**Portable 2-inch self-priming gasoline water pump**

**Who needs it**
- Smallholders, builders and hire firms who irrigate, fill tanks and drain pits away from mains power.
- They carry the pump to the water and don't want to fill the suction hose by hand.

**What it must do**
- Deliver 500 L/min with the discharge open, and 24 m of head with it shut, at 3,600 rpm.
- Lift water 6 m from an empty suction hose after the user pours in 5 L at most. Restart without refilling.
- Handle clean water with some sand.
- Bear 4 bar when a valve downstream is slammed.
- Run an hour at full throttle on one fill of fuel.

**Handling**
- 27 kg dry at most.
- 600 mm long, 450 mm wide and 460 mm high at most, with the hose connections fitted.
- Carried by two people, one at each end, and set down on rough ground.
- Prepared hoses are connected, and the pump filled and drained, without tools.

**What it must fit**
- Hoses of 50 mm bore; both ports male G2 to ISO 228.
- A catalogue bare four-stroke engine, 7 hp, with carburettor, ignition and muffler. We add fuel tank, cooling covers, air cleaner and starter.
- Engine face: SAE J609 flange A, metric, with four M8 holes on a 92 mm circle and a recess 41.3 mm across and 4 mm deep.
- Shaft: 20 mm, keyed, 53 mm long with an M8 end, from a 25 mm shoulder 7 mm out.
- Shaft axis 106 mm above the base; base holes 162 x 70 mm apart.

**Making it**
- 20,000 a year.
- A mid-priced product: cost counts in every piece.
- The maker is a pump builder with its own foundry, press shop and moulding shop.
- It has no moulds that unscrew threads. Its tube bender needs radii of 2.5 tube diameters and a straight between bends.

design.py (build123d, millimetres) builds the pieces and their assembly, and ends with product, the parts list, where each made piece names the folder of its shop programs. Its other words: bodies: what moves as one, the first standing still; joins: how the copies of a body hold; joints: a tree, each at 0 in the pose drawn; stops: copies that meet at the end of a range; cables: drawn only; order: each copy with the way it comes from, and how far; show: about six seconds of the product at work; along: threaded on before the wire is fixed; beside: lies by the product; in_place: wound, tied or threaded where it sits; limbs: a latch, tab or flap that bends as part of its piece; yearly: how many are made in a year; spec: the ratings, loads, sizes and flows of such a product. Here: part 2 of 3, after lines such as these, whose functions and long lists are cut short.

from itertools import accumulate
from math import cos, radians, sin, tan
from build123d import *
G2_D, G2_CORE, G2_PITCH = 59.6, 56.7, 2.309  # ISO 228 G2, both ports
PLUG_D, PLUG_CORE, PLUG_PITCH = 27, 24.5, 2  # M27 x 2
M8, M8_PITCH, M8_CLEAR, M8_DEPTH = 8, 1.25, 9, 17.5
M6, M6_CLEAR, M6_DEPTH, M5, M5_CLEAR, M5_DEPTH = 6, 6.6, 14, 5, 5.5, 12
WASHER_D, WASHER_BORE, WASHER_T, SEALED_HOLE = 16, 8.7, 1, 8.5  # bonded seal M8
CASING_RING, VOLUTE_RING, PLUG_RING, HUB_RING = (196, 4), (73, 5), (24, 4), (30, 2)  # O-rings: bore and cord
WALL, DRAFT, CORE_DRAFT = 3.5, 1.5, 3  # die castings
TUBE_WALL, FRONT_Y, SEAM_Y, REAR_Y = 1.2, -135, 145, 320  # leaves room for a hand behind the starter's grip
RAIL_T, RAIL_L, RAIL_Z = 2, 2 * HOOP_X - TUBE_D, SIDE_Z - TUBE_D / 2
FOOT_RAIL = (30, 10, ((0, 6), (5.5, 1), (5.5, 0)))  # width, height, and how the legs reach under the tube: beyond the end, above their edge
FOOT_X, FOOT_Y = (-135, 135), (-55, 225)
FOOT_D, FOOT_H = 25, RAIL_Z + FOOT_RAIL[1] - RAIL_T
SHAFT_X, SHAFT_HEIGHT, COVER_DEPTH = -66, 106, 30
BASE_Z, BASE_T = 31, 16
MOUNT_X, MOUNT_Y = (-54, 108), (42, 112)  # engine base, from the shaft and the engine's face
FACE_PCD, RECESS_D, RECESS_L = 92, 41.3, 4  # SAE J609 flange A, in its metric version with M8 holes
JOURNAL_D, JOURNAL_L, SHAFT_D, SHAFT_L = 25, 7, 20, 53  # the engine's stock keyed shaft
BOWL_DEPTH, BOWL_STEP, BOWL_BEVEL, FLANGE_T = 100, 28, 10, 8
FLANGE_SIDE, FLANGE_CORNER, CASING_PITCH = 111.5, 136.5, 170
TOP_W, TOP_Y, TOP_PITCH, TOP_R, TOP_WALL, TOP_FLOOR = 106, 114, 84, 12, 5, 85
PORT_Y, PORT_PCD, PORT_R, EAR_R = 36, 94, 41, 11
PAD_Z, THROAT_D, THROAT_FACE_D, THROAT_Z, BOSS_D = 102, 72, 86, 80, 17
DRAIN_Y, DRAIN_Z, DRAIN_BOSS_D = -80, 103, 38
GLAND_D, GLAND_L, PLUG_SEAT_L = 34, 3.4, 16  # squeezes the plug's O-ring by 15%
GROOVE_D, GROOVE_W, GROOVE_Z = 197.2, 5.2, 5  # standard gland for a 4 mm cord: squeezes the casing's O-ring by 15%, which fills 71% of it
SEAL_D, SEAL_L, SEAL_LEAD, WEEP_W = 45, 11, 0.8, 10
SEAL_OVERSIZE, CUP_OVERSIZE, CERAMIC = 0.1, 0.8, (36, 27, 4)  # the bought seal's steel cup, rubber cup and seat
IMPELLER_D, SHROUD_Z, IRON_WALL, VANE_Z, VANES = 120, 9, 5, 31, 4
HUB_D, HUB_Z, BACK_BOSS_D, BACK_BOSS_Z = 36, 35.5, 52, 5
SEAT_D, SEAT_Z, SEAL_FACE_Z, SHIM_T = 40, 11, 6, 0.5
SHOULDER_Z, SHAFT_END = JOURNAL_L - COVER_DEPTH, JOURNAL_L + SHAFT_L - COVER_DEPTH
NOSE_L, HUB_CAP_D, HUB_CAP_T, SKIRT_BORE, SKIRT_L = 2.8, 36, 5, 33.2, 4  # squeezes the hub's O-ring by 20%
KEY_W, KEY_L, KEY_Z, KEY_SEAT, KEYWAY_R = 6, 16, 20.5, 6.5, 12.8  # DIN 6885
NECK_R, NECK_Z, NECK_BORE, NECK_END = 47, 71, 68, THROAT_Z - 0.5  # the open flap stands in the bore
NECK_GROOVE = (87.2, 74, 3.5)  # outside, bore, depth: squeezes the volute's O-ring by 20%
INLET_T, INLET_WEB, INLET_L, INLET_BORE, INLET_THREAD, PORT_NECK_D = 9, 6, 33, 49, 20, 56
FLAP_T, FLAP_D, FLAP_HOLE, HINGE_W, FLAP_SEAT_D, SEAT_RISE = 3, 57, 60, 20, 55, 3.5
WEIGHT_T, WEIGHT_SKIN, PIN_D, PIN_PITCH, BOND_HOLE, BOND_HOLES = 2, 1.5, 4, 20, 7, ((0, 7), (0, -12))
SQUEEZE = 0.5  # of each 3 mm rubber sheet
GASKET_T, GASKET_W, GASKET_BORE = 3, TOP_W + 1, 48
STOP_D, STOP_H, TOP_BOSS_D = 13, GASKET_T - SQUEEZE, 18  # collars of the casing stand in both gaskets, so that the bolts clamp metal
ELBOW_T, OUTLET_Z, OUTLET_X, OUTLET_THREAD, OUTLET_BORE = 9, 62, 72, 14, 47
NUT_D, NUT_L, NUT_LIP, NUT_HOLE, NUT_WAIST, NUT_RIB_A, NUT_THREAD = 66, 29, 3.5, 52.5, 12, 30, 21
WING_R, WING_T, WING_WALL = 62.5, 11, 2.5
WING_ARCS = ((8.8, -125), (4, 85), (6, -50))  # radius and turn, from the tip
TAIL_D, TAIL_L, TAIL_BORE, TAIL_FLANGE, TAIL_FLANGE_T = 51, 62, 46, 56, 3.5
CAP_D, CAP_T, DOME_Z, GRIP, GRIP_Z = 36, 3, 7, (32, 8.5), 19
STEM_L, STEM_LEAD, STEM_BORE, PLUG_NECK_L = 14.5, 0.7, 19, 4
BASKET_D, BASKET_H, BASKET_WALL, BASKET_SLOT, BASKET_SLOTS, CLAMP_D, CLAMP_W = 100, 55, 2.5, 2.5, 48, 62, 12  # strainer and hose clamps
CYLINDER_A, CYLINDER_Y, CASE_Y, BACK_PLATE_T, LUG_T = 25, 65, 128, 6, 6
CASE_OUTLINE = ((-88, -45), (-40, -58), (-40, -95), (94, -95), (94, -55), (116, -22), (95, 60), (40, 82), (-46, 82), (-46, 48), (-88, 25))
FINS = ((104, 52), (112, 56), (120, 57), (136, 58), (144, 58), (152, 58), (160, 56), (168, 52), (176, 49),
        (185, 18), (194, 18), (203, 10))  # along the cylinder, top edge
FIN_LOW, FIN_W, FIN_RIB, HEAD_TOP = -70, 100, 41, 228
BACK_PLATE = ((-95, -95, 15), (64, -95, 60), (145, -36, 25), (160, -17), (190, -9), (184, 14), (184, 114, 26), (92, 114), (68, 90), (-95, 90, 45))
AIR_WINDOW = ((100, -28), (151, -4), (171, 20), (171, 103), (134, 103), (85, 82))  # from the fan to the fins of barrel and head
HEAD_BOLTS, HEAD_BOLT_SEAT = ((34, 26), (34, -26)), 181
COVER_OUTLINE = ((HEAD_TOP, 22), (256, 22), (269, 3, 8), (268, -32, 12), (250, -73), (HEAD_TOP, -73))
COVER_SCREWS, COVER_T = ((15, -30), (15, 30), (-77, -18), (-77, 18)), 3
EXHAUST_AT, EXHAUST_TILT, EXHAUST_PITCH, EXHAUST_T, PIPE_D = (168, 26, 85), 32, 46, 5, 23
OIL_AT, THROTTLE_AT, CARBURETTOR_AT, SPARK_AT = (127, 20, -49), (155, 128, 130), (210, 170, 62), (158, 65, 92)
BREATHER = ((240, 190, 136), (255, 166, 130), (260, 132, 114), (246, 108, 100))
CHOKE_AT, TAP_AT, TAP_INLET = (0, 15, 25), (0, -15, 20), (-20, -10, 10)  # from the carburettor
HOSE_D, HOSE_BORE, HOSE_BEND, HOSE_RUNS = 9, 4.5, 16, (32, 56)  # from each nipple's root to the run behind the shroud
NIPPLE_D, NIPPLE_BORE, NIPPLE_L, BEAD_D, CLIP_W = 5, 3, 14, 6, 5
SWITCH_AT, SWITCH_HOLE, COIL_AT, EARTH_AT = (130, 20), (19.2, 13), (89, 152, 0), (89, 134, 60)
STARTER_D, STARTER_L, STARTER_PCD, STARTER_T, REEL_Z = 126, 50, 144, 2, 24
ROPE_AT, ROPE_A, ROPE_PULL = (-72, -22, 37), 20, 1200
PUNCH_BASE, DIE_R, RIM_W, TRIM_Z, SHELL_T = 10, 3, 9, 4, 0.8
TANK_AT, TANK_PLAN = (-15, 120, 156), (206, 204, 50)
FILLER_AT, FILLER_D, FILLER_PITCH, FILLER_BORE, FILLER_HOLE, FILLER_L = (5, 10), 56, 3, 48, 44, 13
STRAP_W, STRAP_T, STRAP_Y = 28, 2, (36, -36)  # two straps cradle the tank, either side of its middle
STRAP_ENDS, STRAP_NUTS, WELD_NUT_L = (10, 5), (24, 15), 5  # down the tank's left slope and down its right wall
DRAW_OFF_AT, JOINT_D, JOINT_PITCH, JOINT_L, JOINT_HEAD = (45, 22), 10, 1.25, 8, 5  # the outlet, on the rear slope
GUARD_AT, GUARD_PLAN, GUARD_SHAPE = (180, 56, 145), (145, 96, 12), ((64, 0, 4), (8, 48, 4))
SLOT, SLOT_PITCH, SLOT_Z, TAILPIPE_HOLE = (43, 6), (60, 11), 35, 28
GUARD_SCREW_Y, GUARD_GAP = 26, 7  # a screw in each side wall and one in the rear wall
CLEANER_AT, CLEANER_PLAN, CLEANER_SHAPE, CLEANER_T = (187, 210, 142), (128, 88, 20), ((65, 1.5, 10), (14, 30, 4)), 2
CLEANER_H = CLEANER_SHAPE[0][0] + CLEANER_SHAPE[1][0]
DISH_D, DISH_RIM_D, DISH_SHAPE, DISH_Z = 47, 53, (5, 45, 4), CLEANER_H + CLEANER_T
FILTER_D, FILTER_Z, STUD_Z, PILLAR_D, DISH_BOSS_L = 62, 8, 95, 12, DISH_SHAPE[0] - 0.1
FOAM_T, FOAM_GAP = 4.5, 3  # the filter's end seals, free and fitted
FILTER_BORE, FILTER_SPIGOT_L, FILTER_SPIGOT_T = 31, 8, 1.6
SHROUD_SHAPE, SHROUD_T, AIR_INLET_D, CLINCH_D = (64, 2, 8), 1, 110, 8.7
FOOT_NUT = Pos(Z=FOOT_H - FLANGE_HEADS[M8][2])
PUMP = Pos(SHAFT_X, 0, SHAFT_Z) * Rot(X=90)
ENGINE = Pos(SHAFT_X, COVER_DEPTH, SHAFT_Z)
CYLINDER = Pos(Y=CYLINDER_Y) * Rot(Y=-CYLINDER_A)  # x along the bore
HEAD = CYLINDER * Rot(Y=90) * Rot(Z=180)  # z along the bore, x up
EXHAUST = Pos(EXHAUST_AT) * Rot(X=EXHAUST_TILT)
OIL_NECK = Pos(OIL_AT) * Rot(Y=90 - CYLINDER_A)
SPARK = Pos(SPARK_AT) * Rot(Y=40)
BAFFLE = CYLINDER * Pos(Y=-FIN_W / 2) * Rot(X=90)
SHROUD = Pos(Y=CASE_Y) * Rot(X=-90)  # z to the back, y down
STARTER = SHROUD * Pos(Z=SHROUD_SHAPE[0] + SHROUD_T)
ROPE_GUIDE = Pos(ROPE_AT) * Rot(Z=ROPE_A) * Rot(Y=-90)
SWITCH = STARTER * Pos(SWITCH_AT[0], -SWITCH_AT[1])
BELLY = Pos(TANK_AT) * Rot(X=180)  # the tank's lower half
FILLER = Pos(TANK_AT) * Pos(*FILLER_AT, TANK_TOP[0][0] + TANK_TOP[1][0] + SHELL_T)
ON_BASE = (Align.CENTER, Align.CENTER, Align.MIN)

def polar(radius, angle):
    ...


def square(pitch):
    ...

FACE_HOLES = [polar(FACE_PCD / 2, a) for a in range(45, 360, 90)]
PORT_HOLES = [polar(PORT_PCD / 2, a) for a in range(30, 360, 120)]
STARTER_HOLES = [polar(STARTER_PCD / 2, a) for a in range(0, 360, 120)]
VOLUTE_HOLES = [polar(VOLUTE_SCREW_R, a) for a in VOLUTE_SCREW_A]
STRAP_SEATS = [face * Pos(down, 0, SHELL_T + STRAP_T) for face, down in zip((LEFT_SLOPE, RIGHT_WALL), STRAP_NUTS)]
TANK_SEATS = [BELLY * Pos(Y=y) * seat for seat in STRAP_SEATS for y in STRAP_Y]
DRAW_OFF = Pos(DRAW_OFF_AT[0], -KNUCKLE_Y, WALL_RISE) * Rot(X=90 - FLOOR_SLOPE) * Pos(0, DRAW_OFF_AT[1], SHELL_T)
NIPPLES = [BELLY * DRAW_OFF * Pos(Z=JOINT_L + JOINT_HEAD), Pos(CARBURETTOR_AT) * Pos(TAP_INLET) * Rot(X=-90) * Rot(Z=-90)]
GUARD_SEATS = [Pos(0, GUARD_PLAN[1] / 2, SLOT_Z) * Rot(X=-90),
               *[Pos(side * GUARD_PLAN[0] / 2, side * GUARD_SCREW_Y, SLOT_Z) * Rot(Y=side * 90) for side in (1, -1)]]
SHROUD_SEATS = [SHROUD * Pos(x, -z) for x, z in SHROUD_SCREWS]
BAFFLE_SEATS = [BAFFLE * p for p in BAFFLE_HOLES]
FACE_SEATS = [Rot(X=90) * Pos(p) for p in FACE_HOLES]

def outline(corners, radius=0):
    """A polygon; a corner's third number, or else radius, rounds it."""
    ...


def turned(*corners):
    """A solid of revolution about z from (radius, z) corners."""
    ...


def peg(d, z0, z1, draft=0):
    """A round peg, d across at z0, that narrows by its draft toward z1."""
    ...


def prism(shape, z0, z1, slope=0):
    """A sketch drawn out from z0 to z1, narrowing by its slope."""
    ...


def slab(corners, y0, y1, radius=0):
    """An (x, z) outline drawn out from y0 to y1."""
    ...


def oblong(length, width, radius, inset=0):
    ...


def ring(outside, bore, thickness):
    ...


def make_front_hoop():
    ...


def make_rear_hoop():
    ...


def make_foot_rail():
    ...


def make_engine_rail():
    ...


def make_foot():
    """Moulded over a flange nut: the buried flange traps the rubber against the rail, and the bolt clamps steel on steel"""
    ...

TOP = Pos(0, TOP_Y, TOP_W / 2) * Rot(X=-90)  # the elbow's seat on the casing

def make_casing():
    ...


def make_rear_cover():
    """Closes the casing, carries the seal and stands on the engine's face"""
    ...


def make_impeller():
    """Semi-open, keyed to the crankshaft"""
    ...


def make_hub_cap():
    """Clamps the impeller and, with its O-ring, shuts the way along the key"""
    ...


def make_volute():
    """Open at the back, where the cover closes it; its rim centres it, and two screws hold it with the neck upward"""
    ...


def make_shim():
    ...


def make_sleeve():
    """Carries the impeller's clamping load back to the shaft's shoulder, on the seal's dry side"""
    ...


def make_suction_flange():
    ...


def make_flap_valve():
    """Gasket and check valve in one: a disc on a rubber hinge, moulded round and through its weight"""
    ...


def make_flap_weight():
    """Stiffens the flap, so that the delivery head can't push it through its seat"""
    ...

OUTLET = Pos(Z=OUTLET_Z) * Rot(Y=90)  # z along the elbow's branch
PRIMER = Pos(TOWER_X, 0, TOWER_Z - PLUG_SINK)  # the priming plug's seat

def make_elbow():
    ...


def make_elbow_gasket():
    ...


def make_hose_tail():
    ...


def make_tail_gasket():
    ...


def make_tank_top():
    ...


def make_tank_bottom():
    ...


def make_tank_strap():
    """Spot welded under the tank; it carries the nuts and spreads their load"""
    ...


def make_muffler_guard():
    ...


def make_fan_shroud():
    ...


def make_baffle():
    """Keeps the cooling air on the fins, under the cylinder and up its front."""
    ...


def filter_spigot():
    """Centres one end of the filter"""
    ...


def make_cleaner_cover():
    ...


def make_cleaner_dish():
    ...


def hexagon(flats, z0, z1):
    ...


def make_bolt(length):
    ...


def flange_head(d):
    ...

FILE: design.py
def make_flange_bolt(d, length):
    with BuildPart() as bolt:
        add([flange_head(d), peg(d, 0, -length)])
    return bolt.part


def make_flange_nut():
    with BuildPart() as nut:
        add(flange_head(M8))
        Hole(M8 / 2)
    return nut.part


def make_weld_bolt():
    return peg(18, 0, 3) + peg(M8, 0, -30)


def make_cap_screw():
    return peg(10, 0, 6) + peg(M6, 0, -16) - hexagon(5, 2.7, 7)

def make_clinch_nut():
    return turned((M6 / 2, -0.9), (CLINCH_D / 2, -0.9), (CLINCH_D / 2, 0), (5.5, 0), (5.5, 4), (M6 / 2, 4))


def make_cleaner_nut():
    with BuildPart() as nut:
        add(peg(10, 0, 6.5, 9))
        add(slab([(-4, 2), (4, 2), (12.5, 9, 2), (11, 13, 2), (7, 13, 2), (0, 3), (-7, 13, 2), (-11, 13, 2), (-12.5, 9, 2)], -1, 1))
        Hole(M5 / 2)
    return nut.part


def make_o_ring(bore, cord):
    with BuildPart() as seal:
        Torus((bore + cord) / 2, cord / 2)
    return seal.part


def make_plug():
    stem, neck = PLUG_D / 2, PLUG_CORE / 2  # the neck keeps the O-ring on the plug
    with BuildPart() as plug:
        add(turned((0, -STEM_L), (neck, -STEM_L), (stem, STEM_LEAD - STEM_L), (stem, -PLUG_NECK_L), (neck, -PLUG_NECK_L), (neck, 0),
                   (CAP_D / 2, 0), (CAP_D / 2, CAP_T, 1), (5, DOME_Z, 25), (0, DOME_Z)))
        add(prism(oblong(*GRIP, 1.5), 1, GRIP_Z, DRAFT))
        fillet(plug.edges().group_by(Axis.Z)[-1], 0.8)
        add(peg(STEM_BORE, -STEM_L, 0, 1), mode=Mode.SUBTRACT)
    return plug.part


def wing(wall=0):
    """A lobed wing along y; with a wall, the pocket behind it."""
    with BuildSketch() as shape:
        with BuildLine() as side:
            at, way = (0, WING_R - wall), (1, 0)
            for radius, turn in WING_ARCS:
                arc = JernArc(at, way, radius + (wall if turn > 0 else -wall), turn)
                at, way = arc @ 1, arc % 1
            root = NUT_D / 2 - 2.2 + wall
            Polyline(at, (at.X, root), (0, root))
            mirror(side.line, Plane.YZ)
        make_face()
    return shape.sketch


def make_wing_nut():
    r = NUT_D / 2
    with BuildPart() as nut:
        with PolarLocations(0, 2):
            add(prism(wing(), NUT_WAIST, NUT_WAIST + WING_T, DRAFT))
        fillet(nut.edges().group_by(Axis.Z)[-1], 1.5)
        add(turned((0, 0), (r - 0.3, 0, 1), (r, NUT_WAIST), (r + 3, NUT_WAIST), (r + 3, NUT_WAIST + 2.5, 1), (r, NUT_WAIST + 2.5),
                   (r - 0.3, NUT_L, 3), (0, NUT_L)))
        with Locations(*[polar(r + 0.4, a) for a in range(0, 360, NUT_RIB_A) if a % 180 != 90]):  # grip ribs
            add(turned((0, 3), (1.1, 3, 0.8), (1.4, NUT_WAIST), (1.1, NUT_L - 5, 0.8), (0, NUT_L - 5)))
        with PolarLocations(0, 2):
            add(prism(wing(WING_WALL), NUT_WAIST, NUT_WAIST + WING_T - WING_WALL, DRAFT), mode=Mode.SUBTRACT)
        add([peg(G2_D, 0, NUT_THREAD), peg(G2_CORE, 0, NUT_L - NUT_LIP), peg(NUT_HOLE, NUT_L, 0, -1)], mode=Mode.SUBTRACT)
    return nut.part


def make_strainer():
    """Goes on the suction hose; its slots are narrower than the gap at the cutwater"""
    r, tail, t = BASKET_D / 2, TAIL_D / 2, BASKET_WALL
    with BuildPart() as strainer:
        add(turned((0, 0), (r, 0, 4), (r, BASKET_H, 4), (tail, BASKET_H + 10, 4), (tail, BASKET_H + TAIL_L), (tail - t, BASKET_H + TAIL_L),
                   (tail - t, BASKET_H + 10 - t), (r - t, BASKET_H - t), (r - t, t), (0, t)))
        with PolarLocations(r, BASKET_SLOTS), Locations((0, 0, BASKET_H / 2)):
            Box(4 * t, BASKET_SLOT, BASKET_H - 14, mode=Mode.SUBTRACT)
    return strainer.part


def make_hose_clamp():
    """Band and worm housing"""
    with BuildPart() as clamp:
        add(ring(CLAMP_D + 1.6, CLAMP_D, CLAMP_W))
        with Locations(Pos(0, CLAMP_D / 2 + CLAMP_W / 2, CLAMP_W / 2) * Rot(Y=90)):
            add([prism(oblong(CLAMP_W, CLAMP_W, 3), -8, 8), hexagon(7, 8, 15)])
    return clamp.part


def make_key():
    with BuildPart() as key:
        with BuildSketch(Plane.YZ.offset(KEY_SEAT)), Locations((0, KEY_Z)):
            SlotOverall(KEY_L, KEY_W, rotation=90)
        extrude(amount=KEY_W)
    return key.part


def make_seal_head():
    """Pressed cup, spring bellows and carbon face"""
    r, bore = (SEAL_D + SEAL_OVERSIZE) / 2, JOURNAL_D / 2 + 1.5
    return turned((bore, 1 - SEAL_L), (r, 1 - SEAL_L, 1), (r, 0), (r + 2, 0), (r + 2, 0.8), (r - 3, 0.8), (r - 3, 3.5),
                  (bore + 4, 3.5), (bore + 4, SEAL_FACE_Z), (bore, SEAL_FACE_Z))

def make_seat_cup():
    r, (outside, bore, thickness) = (SEAT_D + CUP_OVERSIZE) / 2, CERAMIC
    back = SEAL_FACE_Z + thickness
    return turned((outside / 2, SEAL_FACE_Z + 0.5), (r, SEAL_FACE_Z + 0.5), (r, SEAT_Z, 0.8), (bore / 2, SEAT_Z), (bore / 2, back), (outside / 2, back))


def make_filler_neck():
    return turned((FILLER_BORE / 2, 0), (32, 0), (32, 1), (FILLER_D / 2, 1), (FILLER_D / 2, FILLER_L), (FILLER_BORE / 2, FILLER_L))


def make_fuel_cap():
    with BuildPart() as cap:
        add(turned((FILLER_D / 2, 3), (38, 3), (38, 14.5, 4), (15, 18, 60), (0, 18), (0, FILLER_L), (FILLER_D / 2, FILLER_L)))
        with PolarLocations(47, 12):
            Hole(12)
    return cap.part


def make_filler_screen():
    lip, r, depth = FILLER_BORE / 2 - 0.3, FILLER_HOLE / 2 - 0.3, 45
    with BuildPart() as screen:
        add(turned((0, -depth), (r - 2, -depth), (r, 0), (lip, 0), (lip, FILLER_L - 1), (r - 1, FILLER_L - 1), (r - 3, 1 - depth), (0, 1 - depth)))
        with PolarLocations(r, 24), Locations((0, 0, -depth / 2)):
            Box(8, 0.5, depth - 10, mode=Mode.SUBTRACT)
    return screen.part


def hose_nipple():
    """Its bead keeps the clipped hose on"""
    r, bore = NIPPLE_D / 2, NIPPLE_BORE / 2
    return turned((bore, 0), (r, 0), (r, NIPPLE_L - 4), (BEAD_D / 2, NIPPLE_L - 3), (r - 0.3, NIPPLE_L), (bore, NIPPLE_L))


def make_fuel_nipple():
    """Screws into the tank's boss; a gauze finger strains the fuel"""
    with BuildPart() as nipple:
        add([peg(JOINT_D - 3, -JOINT_L, -JOINT_L - 30), peg(JOINT_D, 0, -JOINT_L), hexagon(14, 0, JOINT_HEAD), Pos(Z=JOINT_HEAD) * hose_nipple()])
        Hole(NIPPLE_BORE / 2, JOINT_L + 28)
        with PolarLocations(0, 4), Locations((0, 0, -JOINT_L - 15)):
            Box(JOINT_D, 0.3, 24, mode=Mode.SUBTRACT)
    return nipple.part


def make_fuel_hose():
    """Pushed over both beads; all of it lies below the tank's floor"""
    (start, end), corners = [p * Pos(Z=1) for p in NIPPLES], [(p * Pos(Z=run)).position for p, run in zip(NIPPLES, HOSE_RUNS)]
    with BuildPart() as hose:
        with BuildLine():
            FilletPolyline(start.position, *corners, end.position, radius=HOSE_BEND)
        with BuildSketch(start):
            Circle(HOSE_D / 2)
            Circle(HOSE_BORE / 2, mode=Mode.SUBTRACT)
        sweep()
    return hose.part


def make_hose_clip():
    """A spring band with two ears, which grips the hose behind the bead"""
    with BuildPart() as clip:
        add(ring(HOSE_D + 1, HOSE_D - 0.4, CLIP_W))
        with PolarLocations(HOSE_D / 2 + 2.5, 2, -25, 100):
            Box(5, 0.7, CLIP_W, align=ON_BASE)
    return clip.part


def make_stop_switch():
    """Earths the ignition coil"""
    with BuildPart() as switch:
        add(prism(oblong(21, 15, 1), 0, 2))
        add(slab([(-9.5, -11), (9.5, -11), (10.1, -SHROUD_T), (9.5, -SHROUD_T), (9.5, 0), (-9.5, 0), (-9.5, -SHROUD_T), (-10.1, -SHROUD_T)], -6.35, 6.35))
        with Locations((0, 0, -14)), GridLocations(7, 0, 2, 1):  # spade terminals
            Box(0.8, 4.8, 6)
        Box(17.6, 10.4, 10, mode=Mode.SUBTRACT)
    return switch.part


def make_rocker():
    return slab([(-8, -2), (8, -2), (8, 5), (0, 2.8), (-8, 2.8)], -5.2, 5.2)


def make_starter():
    """Case, reel and rope guide"""
    r, rim = STARTER_D / 2, STARTER_PCD / 2 + 8
    with BuildPart() as starter:
        add(turned((r - 2, 0), (rim, 0), (rim, STARTER_T), (r, STARTER_T), (r - 3, STARTER_L, 10), (0, STARTER_L), (0, REEL_Z), (r - 3.5, REEL_Z)))
        add(peg(50, 8, REEL_Z))  # the hub whose pawls catch the flywheel's cup
        with PolarLocations(r, 36), Locations((0, 0, REEL_Z / 2 + 1)):  # cooling air inlet, too narrow for a finger
            Box(12, 8, REEL_Z - 5, mode=Mode.SUBTRACT)
        with Locations(*STARTER_HOLES):
            Hole(M6_CLEAR / 2)
        with Locations(ROPE_GUIDE):
            add(peg(18, 0, -20))
            add(peg(10.4, 0, -8), mode=Mode.SUBTRACT)
    return starter.part


def make_starter_handle():
    with BuildPart() as handle:
        add(slab([(-8, 0), (8, 0), (10, 16, 8), (34, 18, 6), (34, 34, 6), (-34, 34, 6), (-34, 18, 6), (-10, 16, 8)], -8, 8))
        fillet(handle.edges().filter_by(Plane.XZ).filter_by(lambda e: e.center().Z > 1), 4)
        add(peg(10, 0, -7))
    return handle.part


# The bare engine, bought as a unit: its outside only

def exhaust_flange():
    return outline([(-EXHAUST_PITCH, 0, 9.5), (0, -21, 14), (EXHAUST_PITCH, 0, 9.5), (0, 21, 14)])


def cover_flange():
    return outline([(24, -39), (24, 39), (-48, 39), (-87, 24), (-87, -24), (-48, -39)], 8)


def make_engine_block():
    with BuildPart() as block:
        add(slab(BACK_PLATE, CASE_Y - BACK_PLATE_T, CASE_Y, 8))  # shuts the shroud all round
        add(slab([(100, -33), (153, -9), (178, 18), (178, 110), (100, 110)], CYLINDER_Y + FIN_W / 2, CASE_Y, 8))  # duct from it to the fins
        add(slab(AIR_WINDOW, 0, CASE_Y, 8), mode=Mode.SUBTRACT)
        add(slab(CASE_OUTLINE, 8, CASE_Y, 12))
        (left, right), top = MOUNT_X, BASE_T - SHAFT_HEIGHT
        add(slab([(left - 12, -SHAFT_HEIGHT), (right + 12, -SHAFT_HEIGHT), (right + 11, top, 2), (left - 11, top, 2)], MOUNT_Y[0] - 12, CASE_Y))
        with Locations(*[(x, y, top) for x in MOUNT_X for y in MOUNT_Y]):
            add(peg(M8_CLEAR + 1, 0, -BASE_T), mode=Mode.SUBTRACT)
        add([slab([(-106, 80), (-40, 56), (-40, 80), (-72, 80), (-106, 98)], y, y + 12, 3) for y in (62, 104)])  # lugs for the tank
        add(slab([(52, 70), (84, 64), (100, 112), (100, 127), (97, 130), (91, 130), (87, 104)], 62, CASE_Y - BACK_PLATE_T))
        with Locations(*[BELLY * seat * Pos(Z=WELD_NUT_L) for seat in STRAP_SEATS]):
            add(prism(Pos(X=2) * oblong(24, 2 * STRAP_Y[0] + STRAP_W, 6), 0, LUG_T))
            with Locations(*[(0, y) for y in STRAP_Y]):
                Hole(M6 / 2 + 1, LUG_T)
        with Locations(HEAD):
            add(peg(84, 80, 178))
            for low, start in ((FIN_LOW + 12, 80), (FIN_LOW, FINS[-2][0])):  # air passes under the push rods' tunnel
                add(prism(outline([(14, -34), (14, 34), (low, 34), (low, -34)], 12), start, HEAD_TOP))
            add(prism(Pos(X=FIN_RIB) * oblong(2, FIN_W - 6, 0.5), FINS[5][0], FINS[8][0]))
            add([prism(Pos(X=(top + FIN_LOW) / 2) * oblong(top - FIN_LOW, FIN_W, 14), along - 1, along + 1) for along, top in FINS])
            add(prism(cover_flange(), HEAD_TOP - 7, HEAD_TOP))
            with Locations(*COVER_SCREWS):
                add(peg(14, HEAD_TOP - 20, HEAD_TOP - 7))
            with Locations(*HEAD_BOLTS):
                add(peg(19, FINS[3][0], HEAD_BOLT_SEAT))
        add(Pos(CARBURETTOR_AT[0], CYLINDER_Y, CARBURETTOR_AT[2]) * Rot(X=-90) * peg(22, 0, FIN_W / 2))  # inlet port
        add(SPARK * peg(22, 0, 30), mode=Mode.SUBTRACT)
        add(SPARK * peg(22, 0, -15))
        with Locations(EXHAUST):
            add(prism(exhaust_flange(), 0, 30), mode=Mode.SUBTRACT)
            add(prism(exhaust_flange(), -6, 0))
        add(Pos(EXHAUST_AT) * peg(PIPE_D + 2, 7, 60), mode=Mode.SUBTRACT)
        add([OIL_NECK * peg(28, 0, -45, -2), *[p * peg(14, 0, -24) for p in BAFFLE_SEATS], *[p * peg(13, 0, -M6_DEPTH - 2) for p in SHROUD_SEATS]])
        add([Pos(COIL_AT) * Rot(X=90) * prism(oblong(21, 40, 3), 0, 26), Pos(EARTH_AT) * Rot(X=90) * peg(8, 0, 8)])  # ignition coil and earth post
        with Locations(Rot(X=90)):
            add(peg(FACE_PCD + 20, -8, 0))
            CounterBoreHole(JOURNAL_D / 2 + 0.05, RECESS_D / 2, RECESS_L)
        add([p * peg(M8, 0, -M8_DEPTH) for p in FACE_SEATS] + [p * peg(M6, 0, -M6_DEPTH) for p in BAFFLE_SEATS + SHROUD_SEATS], mode=Mode.SUBTRACT)
    return block.part


def make_crankshaft():
    """With flywheel, fan and starter cup."""
    back = -COVER_DEPTH - CASE_Y - 4
    with BuildPart() as shaft:
        add([peg(JOURNAL_D, back, SHOULDER_Z), peg(SHAFT_D - 0.03, SHOULDER_Z, SHAFT_END), peg(156, back, back - 28), peg(60, back, back - 82)])
        with Locations((0, 0, back - 38)), PolarLocations(64, 16):
            Box(24, 2, 26)
        add([make_key(), peg(M8, SHAFT_END, SHAFT_END - M8_DEPTH - 2), peg(56, back - 56, back - 82)], mode=Mode.SUBTRACT)
    return shaft.part


def make_valve_cover():
    plan = outline([(18, -13), (18, 13), (-2, 33), (-46, 33), (-69, 12), (-69, -12), (-46, -33), (-2, -33)], 8)
    with BuildPart() as cover:
        add(CYLINDER * slab(COVER_OUTLINE, -40, 40))
        add(HEAD * prism(plan, HEAD_TOP, HEAD_TOP + 45, 3), mode=Mode.INTERSECT)
        walls = [f for f in cover.faces() if abs(f.normal_at().dot(HEAD.z_axis.direction)) < 0.1]
        rim = [e for e in cover.edges() if sum(e in f.edges() for f in walls) == 1]
        fillet([e for e in rim if e.center().dot(HEAD.z_axis.direction) > HEAD_TOP + 5], 3)
        add(HEAD * prism(cover_flange(), HEAD_TOP, HEAD_TOP + COVER_T))
    return cover.part


def make_muffler():
    with BuildPart() as muffler:
        add(Pos(EXHAUST_AT) * peg(PIPE_D, -12, 62))
        split(bisect_by=Plane(EXHAUST))
        add(EXHAUST * prism(exhaust_flange(), 0, EXHAUST_T))
        with Locations(GUARD_AT):
            side = GUARD_PLAN[1] / 2 - GUARD_GAP
            add(slab([(-44, -5), (44, -5), (60, 6), (60, 60), (-60, 60), (-60, 6)], -side, side, 10))
            add(Pos(GUARD_PLAN[0] / 2 - 1, 0, SLOT_Z) * Rot(Y=-90) * ring(20, 17, 14))
            with Locations(*GUARD_SEATS):
                add(peg(12, 0, -2 * GUARD_GAP))
                add(peg(M5, 0, -M5_DEPTH), mode=Mode.SUBTRACT)
    return muffler.part


def make_intake():
    """The air cleaner's tray and stud, its duct from inside the filter down to the carburettor, and the breather hose."""
    (x, y, z), tray = CARBURETTOR_AT, CLEANER_AT[2]
    with BuildPart() as intake:
        for t, mode in ((0, Mode.ADD), (2.5, Mode.SUBTRACT)):
            add(slab([(x - 14 + t, z - 22 + t), (x + 20 - t, z - 22 + t), (x + 44 - t, z + 30), (x + 44 - t, tray - 2 * t), (x - 41 + t, tray - 2 * t),
                      (x - 41 + t, tray - 16 + t), (x - 14 + t, z + 50 + t)], y + 25 + t, y + 55 - t, 5 - t), mode=mode)
        add(Pos(CARBURETTOR_AT) * Rot(X=-90) * peg(20, 0, 30), mode=Mode.SUBTRACT)
        with BuildLine() as hose:
            Spline(*BREATHER)
        with BuildSketch(hose.line ^ 0):
            Circle(5.5)
        sweep()
        with Locations(CLEANER_AT):
            add([prism(oblong(*CLEANER_PLAN, -CLEANER_T), -TRIM_Z, TRIM_Z), prism(oblong(*CLEANER_PLAN, 0.5), TRIM_Z, FILTER_Z)])
            add(Pos(Z=FILTER_Z) * filter_spigot())
            Hole(FILTER_BORE / 2 - 3, FILTER_Z)  # clean air out, round the stud's pillar
            add([prism(oblong(FILTER_BORE, 2, 0.5), 0, FILTER_Z), peg(PILLAR_D, 0, CLEANER_H), peg(M5, 0, STUD_Z)])
            with GridLocations(74, 58, 2, 2):  # outside air in, clear of the duct
                Box(26, 14, 2 * FILTER_Z, mode=Mode.SUBTRACT)
    return intake.part


def make_carburettor():
    with BuildPart() as carburettor:
        add(Rot(X=90) * peg(34, -25, CARBURETTOR_AT[1] - CYLINDER_Y - FIN_W / 2))
        add([Pos(p) * peg(14, 0, -20) for p in (CHOKE_AT, TAP_AT)])
        with Locations(Pos(TAP_INLET) * Rot(X=-90)):
            add([prism(Pos(X=8) * oblong(26, 10, 4), -10, 0), hose_nipple()])
        add(turned((0, 0), (15, 0), (15, -20), (25, -20), (25, -52, 6), (0, -52)))  # float bowl
    return carburettor.part


def make_carburettor_lever():
    return prism(outline([(-6, -6), (40, -4), (40, 4), (-6, 6)], 3), 0, 3)


def make_throttle_plate():
    with BuildPart() as plate:
        add(slab([(-55, -11), (-20, -11), (-14, -7), (22, -7), (22, 0), (-55, 0)], -30, 18, 1))
        add(slab([(-32, -1), (-17, -1), (-17, 12, 4), (-32, 12, 4)], -30, -28))  # lug for the speed screw
        add(Pos(-18, -20, -11) * Rot(X=90) * make_o_ring(3, 1))  # the governor spring's eye
        add(Pos(-55, -10, -11) * Rot(Y=91) * peg(1.6, 0, 95))  # governor rod
    return plate.part


def make_throttle_lever():
    with BuildPart() as lever:
        add(prism(outline([(-9, -9), (9, -9), (5, 145), (-7, 145)], 4), 0, 2))
        add([peg(24, 2, 5, 50), Pos(Z=5) * flange_head(M6)])  # friction pivot
    return lever.part


def make_oil_plug():
    with BuildPart() as plug:
        add([peg(25, 0, 4), peg(15, 4, 7, 20), prism(outline(square(13), 2), 4, 22, 2)])
        with Locations((1, -6, 10)):
            Box(6, 3, 7, mode=Mode.SUBTRACT)
    return plug.part


def make_spark_plug():
    return peg(19, 0, 6) + hexagon(18, 6, 14)


def make_plug_cap():
    """With the start of its lead, which goes on to the coil."""
    with BuildPart() as cap:
        add(turned((0, 14), (8, 14), (8, 44, 3), (0, 44)))
        with BuildLine() as lead:
            Spline((0, 0, 36), (2, 25, 35), (0, FIN_W / 2, 20), tangents=((0, 1, 0), (0, 1, 0)))
        with BuildSketch(lead.line ^ 0):
            Circle(3)
        sweep()
    return cap.part


def make_exhaust_nut():
    with BuildPart() as nut:
        add([flange_head(M8), turned((0, 0), (M8 / 2, 0), (M8 / 2, 13, 1), (0, 13))])
    return nut.part


# Places in the product
INLET = PUMP * Pos(0, PORT_Y, PAD_Z + STOP_H)
FLAP = PUMP * Pos(0, PORT_Y, PAD_Z - SQUEEZE / 2)
ELBOW = PUMP * TOP * Pos(Z=STOP_H)
PORTS = [INLET * Pos(Z=INLET_L), ELBOW * OUTLET * Pos(Z=OUTLET_X)]
TAILS = [p * Pos(Z=GASKET_T - SQUEEZE) for p in PORTS]
PLUGS = [ELBOW * PRIMER, PUMP * Pos(0, DRAIN_Y, DRAIN_Z) * Rot(Z=-60)]
FEET = [Pos(x, y) for y in FOOT_Y for x in FOOT_X]
MOUNTS = [Pos(SHAFT_X + x, COVER_DEPTH + y, BASE_Z) for y in MOUNT_Y for x in MOUNT_X]
CLEANER = ENGINE * Pos(CLEANER_AT)
GRIP_SEAT = ENGINE * STARTER * ROPE_GUIDE
CARBURETTOR = ENGINE * Pos(CARBURETTOR_AT)
SCREWS = [*[p * Pos(Z=SHELL_T) for p in BAFFLE_SEATS], *[p * Pos(Z=SHROUD_T) for p in SHROUD_SEATS], *[p * Pos(Z=WELD_NUT_L + LUG_T) for p in TANK_SEATS]]

if __name__ == "__main__":
    port_bolt, flange_nut, washer = make_flange_bolt(M8, 20), make_flange_nut(), ring(WASHER_D, WASHER_BORE, WASHER_T)
    assembly = Compound(children=[
        Pos(Y=FRONT_Y) * make_front_hoop(),  # Front hoop-1
        Pos(Y=REAR_Y) * Rot(Z=180) * make_rear_hoop(),  # Rear hoop-1
        *[Pos(0, y, RAIL_Z + FOOT_RAIL[1]) * make_foot_rail() for y in FOOT_Y],  # Foot rail
        *[Pos(0, COVER_DEPTH + y, BASE_Z) * make_engine_rail() for y in MOUNT_Y],  # Engine rail
        *[p * make_foot() for p in FEET],  # Foot
        *[p * Pos(Z=FOOT_H + RAIL_T) * make_flange_bolt(M8, 12) for p in FEET],  # Foot bolt
        *[p * FOOT_NUT * flange_nut for p in FEET],  # Nut
        *[p * Pos(Z=-RAIL_T) * Rot(X=180) * make_weld_bolt() for p in MOUNTS],  # Base bolt
        *[p * Pos(Z=BASE_T) * flange_nut for p in MOUNTS],  # Nut
        PUMP * make_rear_cover(),  # Rear cover-1
        *[PUMP * Pos(p) * washer for p in FACE_HOLES],  # Sealing washer
        *[PUMP * Pos(*p, WASHER_T) * make_bolt(45) for p in FACE_HOLES],  # Cover bolt
        PUMP * make_seal_head(),  # Seal head-1
        PUMP * Pos(Z=SEAL_FACE_Z) * ring(*CERAMIC),  # Seal seat-1
        PUMP * make_seat_cup(),  # Seat cup-1
        PUMP * Pos(Z=SHOULDER_Z) * make_sleeve(),  # Sleeve-1

        PUMP * Pos(Z=SEAT_Z - SHIM_T) * make_shim(),  # Shim-1
        PUMP * make_key(),  # Key-1
        PUMP * make_impeller(),  # Impeller-1
        PUMP * Pos(Z=HUB_Z - NOSE_L / 2) * make_o_ring(*HUB_RING),  # Hub O-ring-1
        PUMP * Pos(Z=HUB_Z) * make_hub_cap(),  # Hub cap-1
        PUMP * Pos(Z=HUB_Z + HUB_CAP_T) * washer,  # Sealing washer-5
        PUMP * Pos(Z=HUB_Z + HUB_CAP_T + WASHER_T) * make_bolt(25),  # Impeller bolt-1
        PUMP * make_volute(),  # Volute-1
        *[PUMP * Pos(*p, IRON_WALL) * make_cap_screw() for p in VOLUTE_HOLES],  # Volute screw
        PUMP * Pos(0, PORT_Y, (NECK_END - NECK_GROOVE[2] + THROAT_Z) / 2) * make_o_ring(*VOLUTE_RING),  # Volute O-ring-1
        PUMP * Pos(Z=GROOVE_Z) * make_o_ring(*CASING_RING),  # Casing O-ring-1
        PUMP * make_casing(),  # Casing-1
        *[PUMP * Pos(*p, FLANGE_T) * make_flange_bolt(M8, 25) for p in square(CASING_PITCH)],  # Flange bolt
        FLAP * make_flap_valve(),  # Flap valve-1
        FLAP * Pos(Z=-SEAT_RISE - WEIGHT_T) * make_flap_weight(),  # Flap weight-1
        INLET * make_suction_flange(),  # Suction flange-1
        *[INLET * Pos(*p, INLET_T) * port_bolt for p in PORT_HOLES],  # Port bolt
        PUMP * TOP * Pos(Z=-SQUEEZE / 2) * make_elbow_gasket(),  # Elbow gasket-1
        ELBOW * make_elbow(),  # Elbow-1
        *[ELBOW * Pos(*p, ELBOW_T) * port_bolt for p in square(TOP_PITCH)],  # Port bolt
        *[p * Pos(Z=-GLAND_L / 2) * make_o_ring(*PLUG_RING) for p in PLUGS],  # Plug O-ring
        *[p * make_plug() for p in PLUGS],  # Plug
        *[p * Pos(Z=-SQUEEZE / 2) * make_tail_gasket() for p in PORTS],  # Tail gasket
        *[p * make_hose_tail() for p in TAILS],  # Hose tail
        *[p * Pos(Z=TAIL_FLANGE_T + NUT_LIP - NUT_L) * make_wing_nut() for p in TAILS],  # Wing nut
        ENGINE * Pos(TANK_AT) * make_tank_top(),  # Tank top-1
        ENGINE * BELLY * make_tank_bottom(),  # Tank bottom-1
        *[ENGINE * BELLY * Pos(Y=y) * make_tank_strap() for y in STRAP_Y],  # Tank strap
        *[ENGINE * p * ring(13, M6, WELD_NUT_L) for p in TANK_SEATS],  # Weld nut
        ENGINE * BELLY * DRAW_OFF * ring(16, JOINT_D, JOINT_L),  # Outlet boss-1
        ENGINE * BELLY * DRAW_OFF * Pos(Z=JOINT_L) * make_fuel_nipple(),  # Fuel nipple-1
        ENGINE * make_fuel_hose(),  # Fuel hose-1
        *[ENGINE * p * Pos(Z=3) * make_hose_clip() for p in NIPPLES],  # Hose clip
        ENGINE * FILLER * make_filler_neck(),  # Filler neck-1
        ENGINE * FILLER * make_filler_screen(),  # Filler screen-1
        ENGINE * FILLER * make_fuel_cap(),  # Fuel cap-1
        ENGINE * BAFFLE * make_baffle(),  # Baffle-1
        ENGINE * Pos(GUARD_AT) * make_muffler_guard(),  # Muffler guard-1
        *[ENGINE * Pos(GUARD_AT) * p * Pos(Z=SHELL_T) * make_flange_bolt(M5, 10) for p in GUARD_SEATS],  # Guard screw
        CLEANER * Pos(Z=FILTER_Z + FOAM_GAP) * ring(FILTER_D, FILTER_BORE, CLEANER_H - FILTER_Z - 2 * FOAM_GAP),  # Air filter-1
        *[CLEANER * Pos(Z=z + (FOAM_GAP - FOAM_T) / 2) * ring(FILTER_D - 18, FILTER_BORE, FOAM_T) for z in (FILTER_Z, CLEANER_H - FOAM_GAP)],  # Filter seal
        CLEANER * make_cleaner_cover(),  # Cleaner cover-1
        CLEANER * Pos(Z=DISH_Z) * make_cleaner_dish(),  # Cleaner dish-1
        CLEANER * Pos(Z=DISH_Z + DISH_SHAPE[0] + SHELL_T) * Rot(Z=50) * make_cleaner_nut(),  # Cleaner nut-1
        ENGINE * SHROUD * make_fan_shroud(),  # Fan shroud-1
        *[ENGINE * STARTER * Pos(*p, -SHROUD_T) * Rot(X=180) * make_clinch_nut() for p in STARTER_HOLES],  # Clinch nut
        ENGINE * SWITCH * make_stop_switch(),  # Stop switch-1
        ENGINE * SWITCH * make_rocker(),  # Rocker-1
        ENGINE * STARTER * make_starter(),  # Starter-1
        *[ENGINE * STARTER * Pos(*p, STARTER_T) * make_flange_bolt(M6, 8) for p in STARTER_HOLES],  # Starter screw
        GRIP_SEAT * Rot(Z=90) * make_starter_handle(),  # Starter handle-1
        *[ENGINE * p * make_flange_bolt(M6, 12) for p in SCREWS],  # Screw
        ENGINE * make_engine_block(),  # Engine block-1
        PUMP * make_crankshaft(),  # Crankshaft-1
        ENGINE * make_valve_cover(),  # Valve cover-1
        ENGINE * make_muffler(),  # Muffler-1
        ENGINE * make_intake(),  # Intake-1
        CARBURETTOR * make_carburettor(),  # Carburettor-1
        CARBURETTOR * Pos(CHOKE_AT) * make_carburettor_lever(),  # Choke lever-1
        CARBURETTOR * Pos(TAP_AT) * make_carburettor_lever(),  # Fuel lever-1
        ENGINE * Pos(THROTTLE_AT) * make_throttle_plate(),  # Throttle plate-1
        ENGINE * Pos(THROTTLE_AT) * make_throttle_lever(),  # Throttle lever-1
        ENGINE * OIL_NECK * make_oil_plug(),  # Oil plug-1
        ENGINE * SPARK * make_spark_plug(),  # Spark plug-1
        ENGINE * SPARK * make_plug_cap(),  # Plug cap-1
        *[ENGINE * EXHAUST * Pos(side * EXHAUST_PITCH / 2, 0, EXHAUST_T) * make_exhaust_nut() for side in (-1, 1)],  # Exhaust nut
        *[ENGINE * HEAD * Pos(*p, HEAD_BOLT_SEAT) * flange_head(M8) for p in HEAD_BOLTS],  # Head bolt
        *[ENGINE * HEAD * Pos(*p, HEAD_TOP + COVER_T) * flange_head(M6) for p in COVER_SCREWS],  # Valve cover bolt
        Pos(SHAFT_X, REAR_Y + BASKET_D / 2 + 5) * make_strainer(),  # Strainer-1
        *[Pos(SHAFT_X + k * (CLAMP_D + 8), REAR_Y - CLAMP_D + 15) * make_hose_clamp() for k in (-1, 0, 1)],  # Hose clamp
    ])


def copies(name, last, first=1):
    return [f"{name}-{n}" for n in range(first, last + 1)]


def made(folder, material, finish, *threads):
    return {"folder": folder, "material": material, "finish": finish, "threads": list(threads)}


def thread(male, d, pitch, z0, z1, place=Location()):
    return {"male": male, "d": d, "pitch": pitch, "from": (place * Pos(Z=z0)).position, "to": (place * Pos(Z=z1)).position}


def bought(name, material, finish, *threads, **more):
    return {"bought": name, "material": material, "finish": finish, "threads": list(threads), **more}


def din_6921(d, pitch, length, lock="locking patch"):
    return bought(f"flange bolt DIN 6921 M{d}x{length}, 8.8, zinc plated, with {lock}", "steel", ZINC, thread(True, d, pitch, 0, -length))


def o_ring(bore, cord):
    return {"bought": f"ORING {bore}x{cord}", "material": "rubber NBR", "finish": "black rubber"}


def joint(name, kind, place, **more):
    return {"name": name, "type": kind, "on": "frame", "moves": name, "at": place.position, "axis": place.z_axis.direction, **more}


def put(names, way, travel):
    return {"put": names, "from": way, "travel": travel}


PLUG_OUT, NUT_OFF, CAP_OFF, CLEANER_OFF = 7 * 360, 9 * 360, 4 * 360, 11 * 360
FULL_SPEED, SHUT, STOP, FLAP_OPEN = 25, -70, 16, 50
UP, DOWN, FRONT, BACK, RIGHT = (0, 0, 1), (0, 0, -1), (0, -1, 0), (0, 1, 0), (1, 0, 0)
STAINLESS = {"material": "stainless steel 304", "finish": "stainless steel"}
ALLOY, ZINC, PLASTIC = "aluminium A380", "zinc steel", "#1b1c20 plastic"
BLACK, YELLOW, E_COAT = "#101114 paint", "#f7d000 paint", "dark grey paint"  # cut sheet edges, drawn sharp, are rounded to 0.3 before welding, painting or plating; clinch holes stay sharp
BARE_ENGINE = ("bare gasoline engine with carburettor, ignition and muffler: 4-stroke, 208 cc, 7 hp, 3600 rpm, "
               "SAE J609 A flange with M8 holes, keyed shaft 20 x 53 with M8 end")
RECOIL = "recoil starter for a 208 cc engine, with pawls, rope and rewind spring"
STOP_SWITCH = "engine stop switch: snap-in rocker 21 x 15, contacts closed at OFF, splash proof"
SEAL_SEAT = "mechanical seal seat for 25 mm shaft: ceramic in an NBR cup"
FILTER = "pleated air filter cartridge 62 x 65 with foam end seals"
ACCESSORIES = ["Strainer-1", *copies("Hose clamp", 3)]  # packed loose, for the user's hoses
ENGINE_PARTS = {
    "Engine block": bought(BARE_ENGINE, ALLOY, "aluminium", *[thread(False, M8, M8_PITCH, 0, -M8_DEPTH, p) for p in FACE_SEATS],
                           *[thread(False, M6, 1, 0, -M6_DEPTH, p) for p in BAFFLE_SEATS + SHROUD_SEATS], grams=6000),
    "Crankshaft": bought(BARE_ENGINE, "steel", "steel", thread(False, M8, M8_PITCH, SHAFT_END, SHAFT_END - M8_DEPTH), grams=4000),
    "Valve cover": bought(BARE_ENGINE, "steel", ZINC, grams=160),
    "Muffler": bought(BARE_ENGINE, "steel", "#303236 paint", *[thread(False, M5, 0.8, 0, -M5_DEPTH, Pos(GUARD_AT) * p) for p in GUARD_SEATS], grams=850),
    "Intake": bought(BARE_ENGINE, "PA6-GF30", PLASTIC, thread(True, M5, 0.8, STUD_Z, DISH_Z, Pos(CLEANER_AT)), grams=200),
    "Carburettor": bought(BARE_ENGINE, ALLOY, "aluminium", grams=230),
    "Throttle plate": bought(BARE_ENGINE, "steel", ZINC, grams=80),
    **{name: bought(BARE_ENGINE, "PA6", PLASTIC) for name in ("Oil plug", "Plug cap", "Choke lever", "Fuel lever")},
    **{name: bought(BARE_ENGINE, "steel", ZINC) for name in ("Throttle lever", "Spark plug", "Exhaust nut", "Head bolt", "Valve cover bolt")},
}

product = {
    "name": "2-inch self-priming gasoline water pump",
    "yearly": 20000,
    "pieces": {
        "Front hoop": made("front_hoop", "mild steel S235", BLACK),
        "Rear hoop": made("rear_hoop", "mild steel S235", BLACK),
        "Foot rail": made("foot_rail", "mild steel S235", BLACK),
        "Engine rail": made("engine_rail", "mild steel S235", BLACK),
        "Foot": made("foot", "rubber NBR", "black rubber"),
        "Casing": made("casing", ALLOY, "aluminium", thread(False, PLUG_D, PLUG_PITCH, -GLAND_L, -PLUG_SEAT_L, Pos(0, DRAIN_Y, DRAIN_Z))),
        "Rear cover": made("rear_cover", ALLOY, "aluminium"),
        "Suction flange": made("suction_flange", ALLOY, "aluminium", thread(True, G2_D, G2_PITCH, INLET_L, INLET_L - INLET_THREAD)),
        "Elbow": made("elbow", ALLOY, "aluminium", thread(True, G2_D, G2_PITCH, OUTLET_X, OUTLET_X - OUTLET_THREAD, OUTLET),
                      thread(False, PLUG_D, PLUG_PITCH, -GLAND_L, -PLUG_SEAT_L, PRIMER)),
        "Impeller": made("impeller", "cast iron", E_COAT),
        "Volute": made("volute", "cast iron", E_COAT),
        "Hub cap": made("hub_cap", "stainless steel 303", "stainless steel"),
        "Sleeve": made("sleeve", "mild steel S235", ZINC),
        "Shim": made("shim", "brass C260", "brass"),
        "Flap valve": made("flap_valve", "rubber NBR", "black rubber"),
        "Flap weight": made("flap_weight", "stainless steel 430", "stainless steel"),
        "Elbow gasket": made("elbow_gasket", "rubber NBR", "black rubber"),
        "Tail gasket": made("tail_gasket", "rubber NBR", "black rubber"),
        "Hose tail": made("hose_tail", "PP", PLASTIC),
        "Tank top": made("tank_top", "steel DC01", YELLOW),
        "Tank bottom": made("tank_bottom", "steel DC01", YELLOW),
        "Tank strap": made("tank_strap", "steel DC01", YELLOW),
        "Fan shroud": made("fan_shroud", "steel DC01", YELLOW),
        "Muffler guard": made("muffler_guard", "steel DC01", BLACK),
        "Baffle": made("baffle", "steel DC01", ZINC),
        "Cleaner dish": made("cleaner_dish", "steel DC01", ZINC),
        "Cleaner cover": made("cleaner_cover", "PP", PLASTIC),
        "Plug": bought("filler plug M27 x 2 with finger grip, black PP, moulded thread", "PP", PLASTIC, thread(True, PLUG_D, PLUG_PITCH, -PLUG_NECK_L, -STEM_L)),
        "Wing nut": bought("hose coupling wing nut G2 (ISO 228), black PP, moulded thread", "PP", PLASTIC, thread(False, G2_D, G2_PITCH, 0, NUT_THREAD)),
        "Strainer": bought("suction strainer for 2-inch hose, 2.5 mm slots", "PP", PLASTIC),
        "Hose clamp": bought("worm-drive hose clamp DIN 3017, 50 to 70 x 12, W2", "stainless steel 430", "stainless steel"),
        "Flange bolt": din_6921(M8, M8_PITCH, 25),
        "Port bolt": din_6921(M8, M8_PITCH, 20),  # tightened to 15 N m
        "Foot bolt": din_6921(M8, M8_PITCH, 12),
        "Base bolt": bought("projection weld bolt M8x30, 8.8, unplated", "steel", "steel", thread(True, M8, M8_PITCH, 0, -30)),
        "Nut": {"bought": "flange nut DIN 6923 M8, zinc plated", "finish": ZINC, "threads": [thread(False, M8, M8_PITCH, 0, M8)]},
        "Cover bolt": {"bought": "ISO4017 M8x45 A2 with locking patch", **STAINLESS},
        "Impeller bolt": {"bought": "ISO4017 M8x25 A2 with locking patch", **STAINLESS},  # tightened to 10 N m
        "Volute screw": {"bought": "ISO4762 M6x16 A2 with locking patch", **STAINLESS},
        "Sealing washer": {"bought": "bonded sealing washer 8.7 x 16 x 1, stainless with NBR lip", **STAINLESS},
        "Key": {"bought": "parallel key DIN 6885 A 6 x 6 x 16", "material": "steel C45", "finish": "steel"},
        "Seal head": {"bought": "mechanical seal head for 25 mm shaft: stainless cup and spring, NBR bellows, carbon face", **STAINLESS, "grams": 35},
        "Seal seat": bought(SEAL_SEAT, "ceramic", "white plastic", grams=7),
        "Seat cup": bought(SEAL_SEAT, "rubber NBR", "black rubber"),
        "Hub O-ring": o_ring(*HUB_RING),
        "Casing O-ring": o_ring(*CASING_RING),
        "Volute O-ring": o_ring(*VOLUTE_RING),
        "Plug O-ring": o_ring(*PLUG_RING),
        "Screw": din_6921(M6, 1, 12),
        "Starter screw": din_6921(M6, 1, 8),
        "Guard screw": din_6921(M5, 0.8, 10, "locking serrations"),
        "Clinch nut": {"bought": "CLINCH M6"},
        "Cleaner nut": {"bought": "DIN315 M5"},
        "Weld nut": bought("round projection weld nut M6, 13 x 5", "mild steel S235", YELLOW, thread(False, M6, 1, WELD_NUT_L, 0)),
        "Outlet boss": bought("projection weld boss M10 x 1.25, 16 x 8", "mild steel S235", YELLOW, thread(False, JOINT_D, JOINT_PITCH, JOINT_L, 0)),
        "Fuel nipple": bought("tank joint M10 x 1.25 with gauze strainer, NBR seal and beaded nipple for 4.5 mm hose", "brass", "brass",
                              thread(True, JOINT_D, JOINT_PITCH, 0, -JOINT_L)),
        "Fuel hose": bought("fuel hose 4.5 x 9, NBR, cut to 235", "rubber NBR", "black rubber"),
        "Hose clip": bought("spring band clip for 9 mm fuel hose", "spring steel", ZINC),
        "Filler screen": bought("fuel filler strainer 47 x 57, nylon mesh", "PA6", "white plastic"),

        "Filler neck": bought("weld-on filler neck M56 x 3", "steel DC01", YELLOW, thread(True, FILLER_D, FILLER_PITCH, FILLER_L, 1)),
        "Fuel cap": bought("vented fuel cap M56 x 3 with NBR gasket", "steel", "chrome", thread(False, FILLER_D, FILLER_PITCH, 3, FILLER_L), grams=80),
        "Air filter": bought(FILTER, "paper", "white plastic", grams=60),
        "Filter seal": bought(FILTER, "foam", "black rubber"),
        "Stop switch": bought(STOP_SWITCH, "PA6", PLASTIC),
        "Rocker": bought(STOP_SWITCH, "PA6", "red plastic"),
        "Starter": bought(RECOIL, "steel", BLACK, grams=450),
        "Starter handle": bought(RECOIL, "PP", PLASTIC),
        **ENGINE_PARTS,
    },
    "bodies": {
        "frame": [],
        "shaft": ["Crankshaft-1", "Sleeve-1", "Shim-1", "Key-1", "Impeller-1", "Seal seat-1", "Seat cup-1",
                  "Hub O-ring-1", "Hub cap-1", "Sealing washer-5", "Impeller bolt-1"],
        "priming plug": ["Plug-1", "Plug O-ring-1"],
        "drain plug": ["Plug-2", "Plug O-ring-2"],
        "suction nut": ["Wing nut-1"],  # each tail and its gasket come away once their nut is off
        "discharge nut": ["Wing nut-2"],
        "fuel cap": ["Fuel cap-1"],
        "cleaner nut": ["Cleaner nut-1"],  # dish, cover and filter lift off once it is off
        "throttle": ["Throttle lever-1"],
        "choke": ["Choke lever-1"],
        "fuel tap": ["Fuel lever-1"],
        "switch": ["Rocker-1"],
        "starter": ["Starter handle-1"],
    },
    "joins": [
        *[["Front hoop-1", other, "weld"] for other in ("Rear hoop-1", "Foot rail-1", *copies("Engine rail", 2))],  # MIG
        *[["Rear hoop-1", other, "weld"] for other in ("Foot rail-2", "Engine rail-2")],
        ["Tank top-1", "Tank bottom-1", "weld"],  # roller seam
        ["Tank top-1", "Filler neck-1", "weld"],  # projection welds
        ["Tank bottom-1", "Outlet boss-1", "weld"],
        *[[f"Tank strap-{n % 2 + 1}", nut, "weld"] for n, nut in enumerate(copies("Weld nut", 4))],
        *[[f"Engine rail-{n // 2 + 1}", bolt, "weld"] for n, bolt in enumerate(copies("Base bolt", 4))],
        *[["Tank bottom-1", strap, "weld"] for strap in copies("Tank strap", 2)],  # spot welds, 25 apart
        ["Filler screen-1", "Tank top-1", "rests"],
        *[[clip, "Fuel hose-1", "clamp"] for clip in copies("Hose clip", 2)],
        *[[nut, "Fan shroud-1", "press"] for nut in copies("Clinch nut", 3)],  # clinched: the sheet flows into the nut's groove
        ["Seal head-1", "Rear cover-1", "press"],
        ["Seat cup-1", "Impeller-1", "press"],
        ["Stop switch-1", "Fan shroud-1", "snap"],
        *[[f"Foot-{n}", f"Nut-{n}", "overmould"] for n in range(1, 5)],
        ["Flap valve-1", "Flap weight-1", "overmould"],
    ],
    "joints": [
        joint("shaft", "hinge", PUMP),
        joint("priming plug", "screw", PLUGS[0], pitch=PLUG_PITCH, range=[0, PLUG_OUT], comes_out=True),
        joint("drain plug", "screw", PLUGS[1], pitch=PLUG_PITCH, range=[0, PLUG_OUT], comes_out=True),
        joint("suction nut", "screw", PORTS[0], pitch=G2_PITCH, range=[0, NUT_OFF], comes_out=True),
        joint("discharge nut", "screw", PORTS[1], pitch=G2_PITCH, range=[0, NUT_OFF], comes_out=True),
        joint("throttle", "hinge", ENGINE * Pos(THROTTLE_AT), range=[0, FULL_SPEED], holds_by=["Throttle plate-1", "Throttle lever-1"]),
        joint("fuel cap", "screw", ENGINE * FILLER, pitch=FILLER_PITCH, range=[0, CAP_OFF], comes_out=True),
        joint("cleaner nut", "screw", CLEANER, pitch=0.8, range=[0, CLEANER_OFF], comes_out=True),
        joint("choke", "hinge", CARBURETTOR * Pos(CHOKE_AT), range=[SHUT, 0], holds_by=["Carburettor-1", "Choke lever-1"]),
        joint("fuel tap", "hinge", CARBURETTOR * Pos(TAP_AT), range=[SHUT, 0], holds_by=["Carburettor-1", "Fuel lever-1"]),
        joint("switch", "hinge", ENGINE * SWITCH * Rot(X=-90), range=[0, STOP], holds_by=["Stop switch-1", "Rocker-1"]),
        # The handle leaves its guide but stays on its rope, whose length ends the pull; the rewind spring draws it back
        joint("starter", "slide", GRIP_SEAT, range=[0, ROPE_PULL], comes_out=True, holds_by="hand"),
    ],
    "stops": [{"joint": "starter", "at": 0, "between": ["Starter handle-1", "Starter-1"]}],
    # Water opens and shuts the flap; its rubber bends between rim and weight, not about one line
    "limbs": [{"name": "flap", "of": "Flap valve-1", "box": [[-PORT_R, -PORT_R, -12], [PORT_R, FLAP_D / 2 + 1, -0.2]],
               "at": (FLAP * Pos(0, FLAP_D / 2 + 1, FLAP_T / 2 - SEAT_RISE)).position, "axis": RIGHT, "range": [0, FLAP_OPEN], "with": ["Flap weight-1"]}],
    "cables": [
        {"d": 4, "finish": "white plastic",  # starter rope
         "through": [[body, (GRIP_SEAT * Pos(Z=z)).position, GRIP_SEAT.z_axis.direction] for body, z in (("frame", -12), ("starter", -4))]},
        *[{"d": 2, "finish": "black rubber",  # the stop switch's leads to coil and earth, without their spade sleeves and slack
           "through": [["frame", (ENGINE * p).position, FRONT] for p in (SWITCH * Pos(x, 0, -15), Pos(end))]} for x, end in ((3.5, COIL_AT), (-3.5, EARTH_AT))],
    ],
    "order": [
        {"put": ["Front hoop-1"]},
        put(["Rear hoop-1"], BACK, 30),
        {"group": "rails", "steps": [{"put": copies("Engine rail", 2)}, put(copies("Base bolt", 4), DOWN, 40)]},
        put(["@rails"], DOWN, 60),
        put(copies("Foot rail", 2), DOWN, 40),
        {"group": "feet", "steps": [{"put": copies("Nut", 4)}, put(copies("Foot", 4), DOWN, 25)]},
        put(["@feet"], DOWN, 25),
        put(copies("Foot bolt", 4), UP, 25),
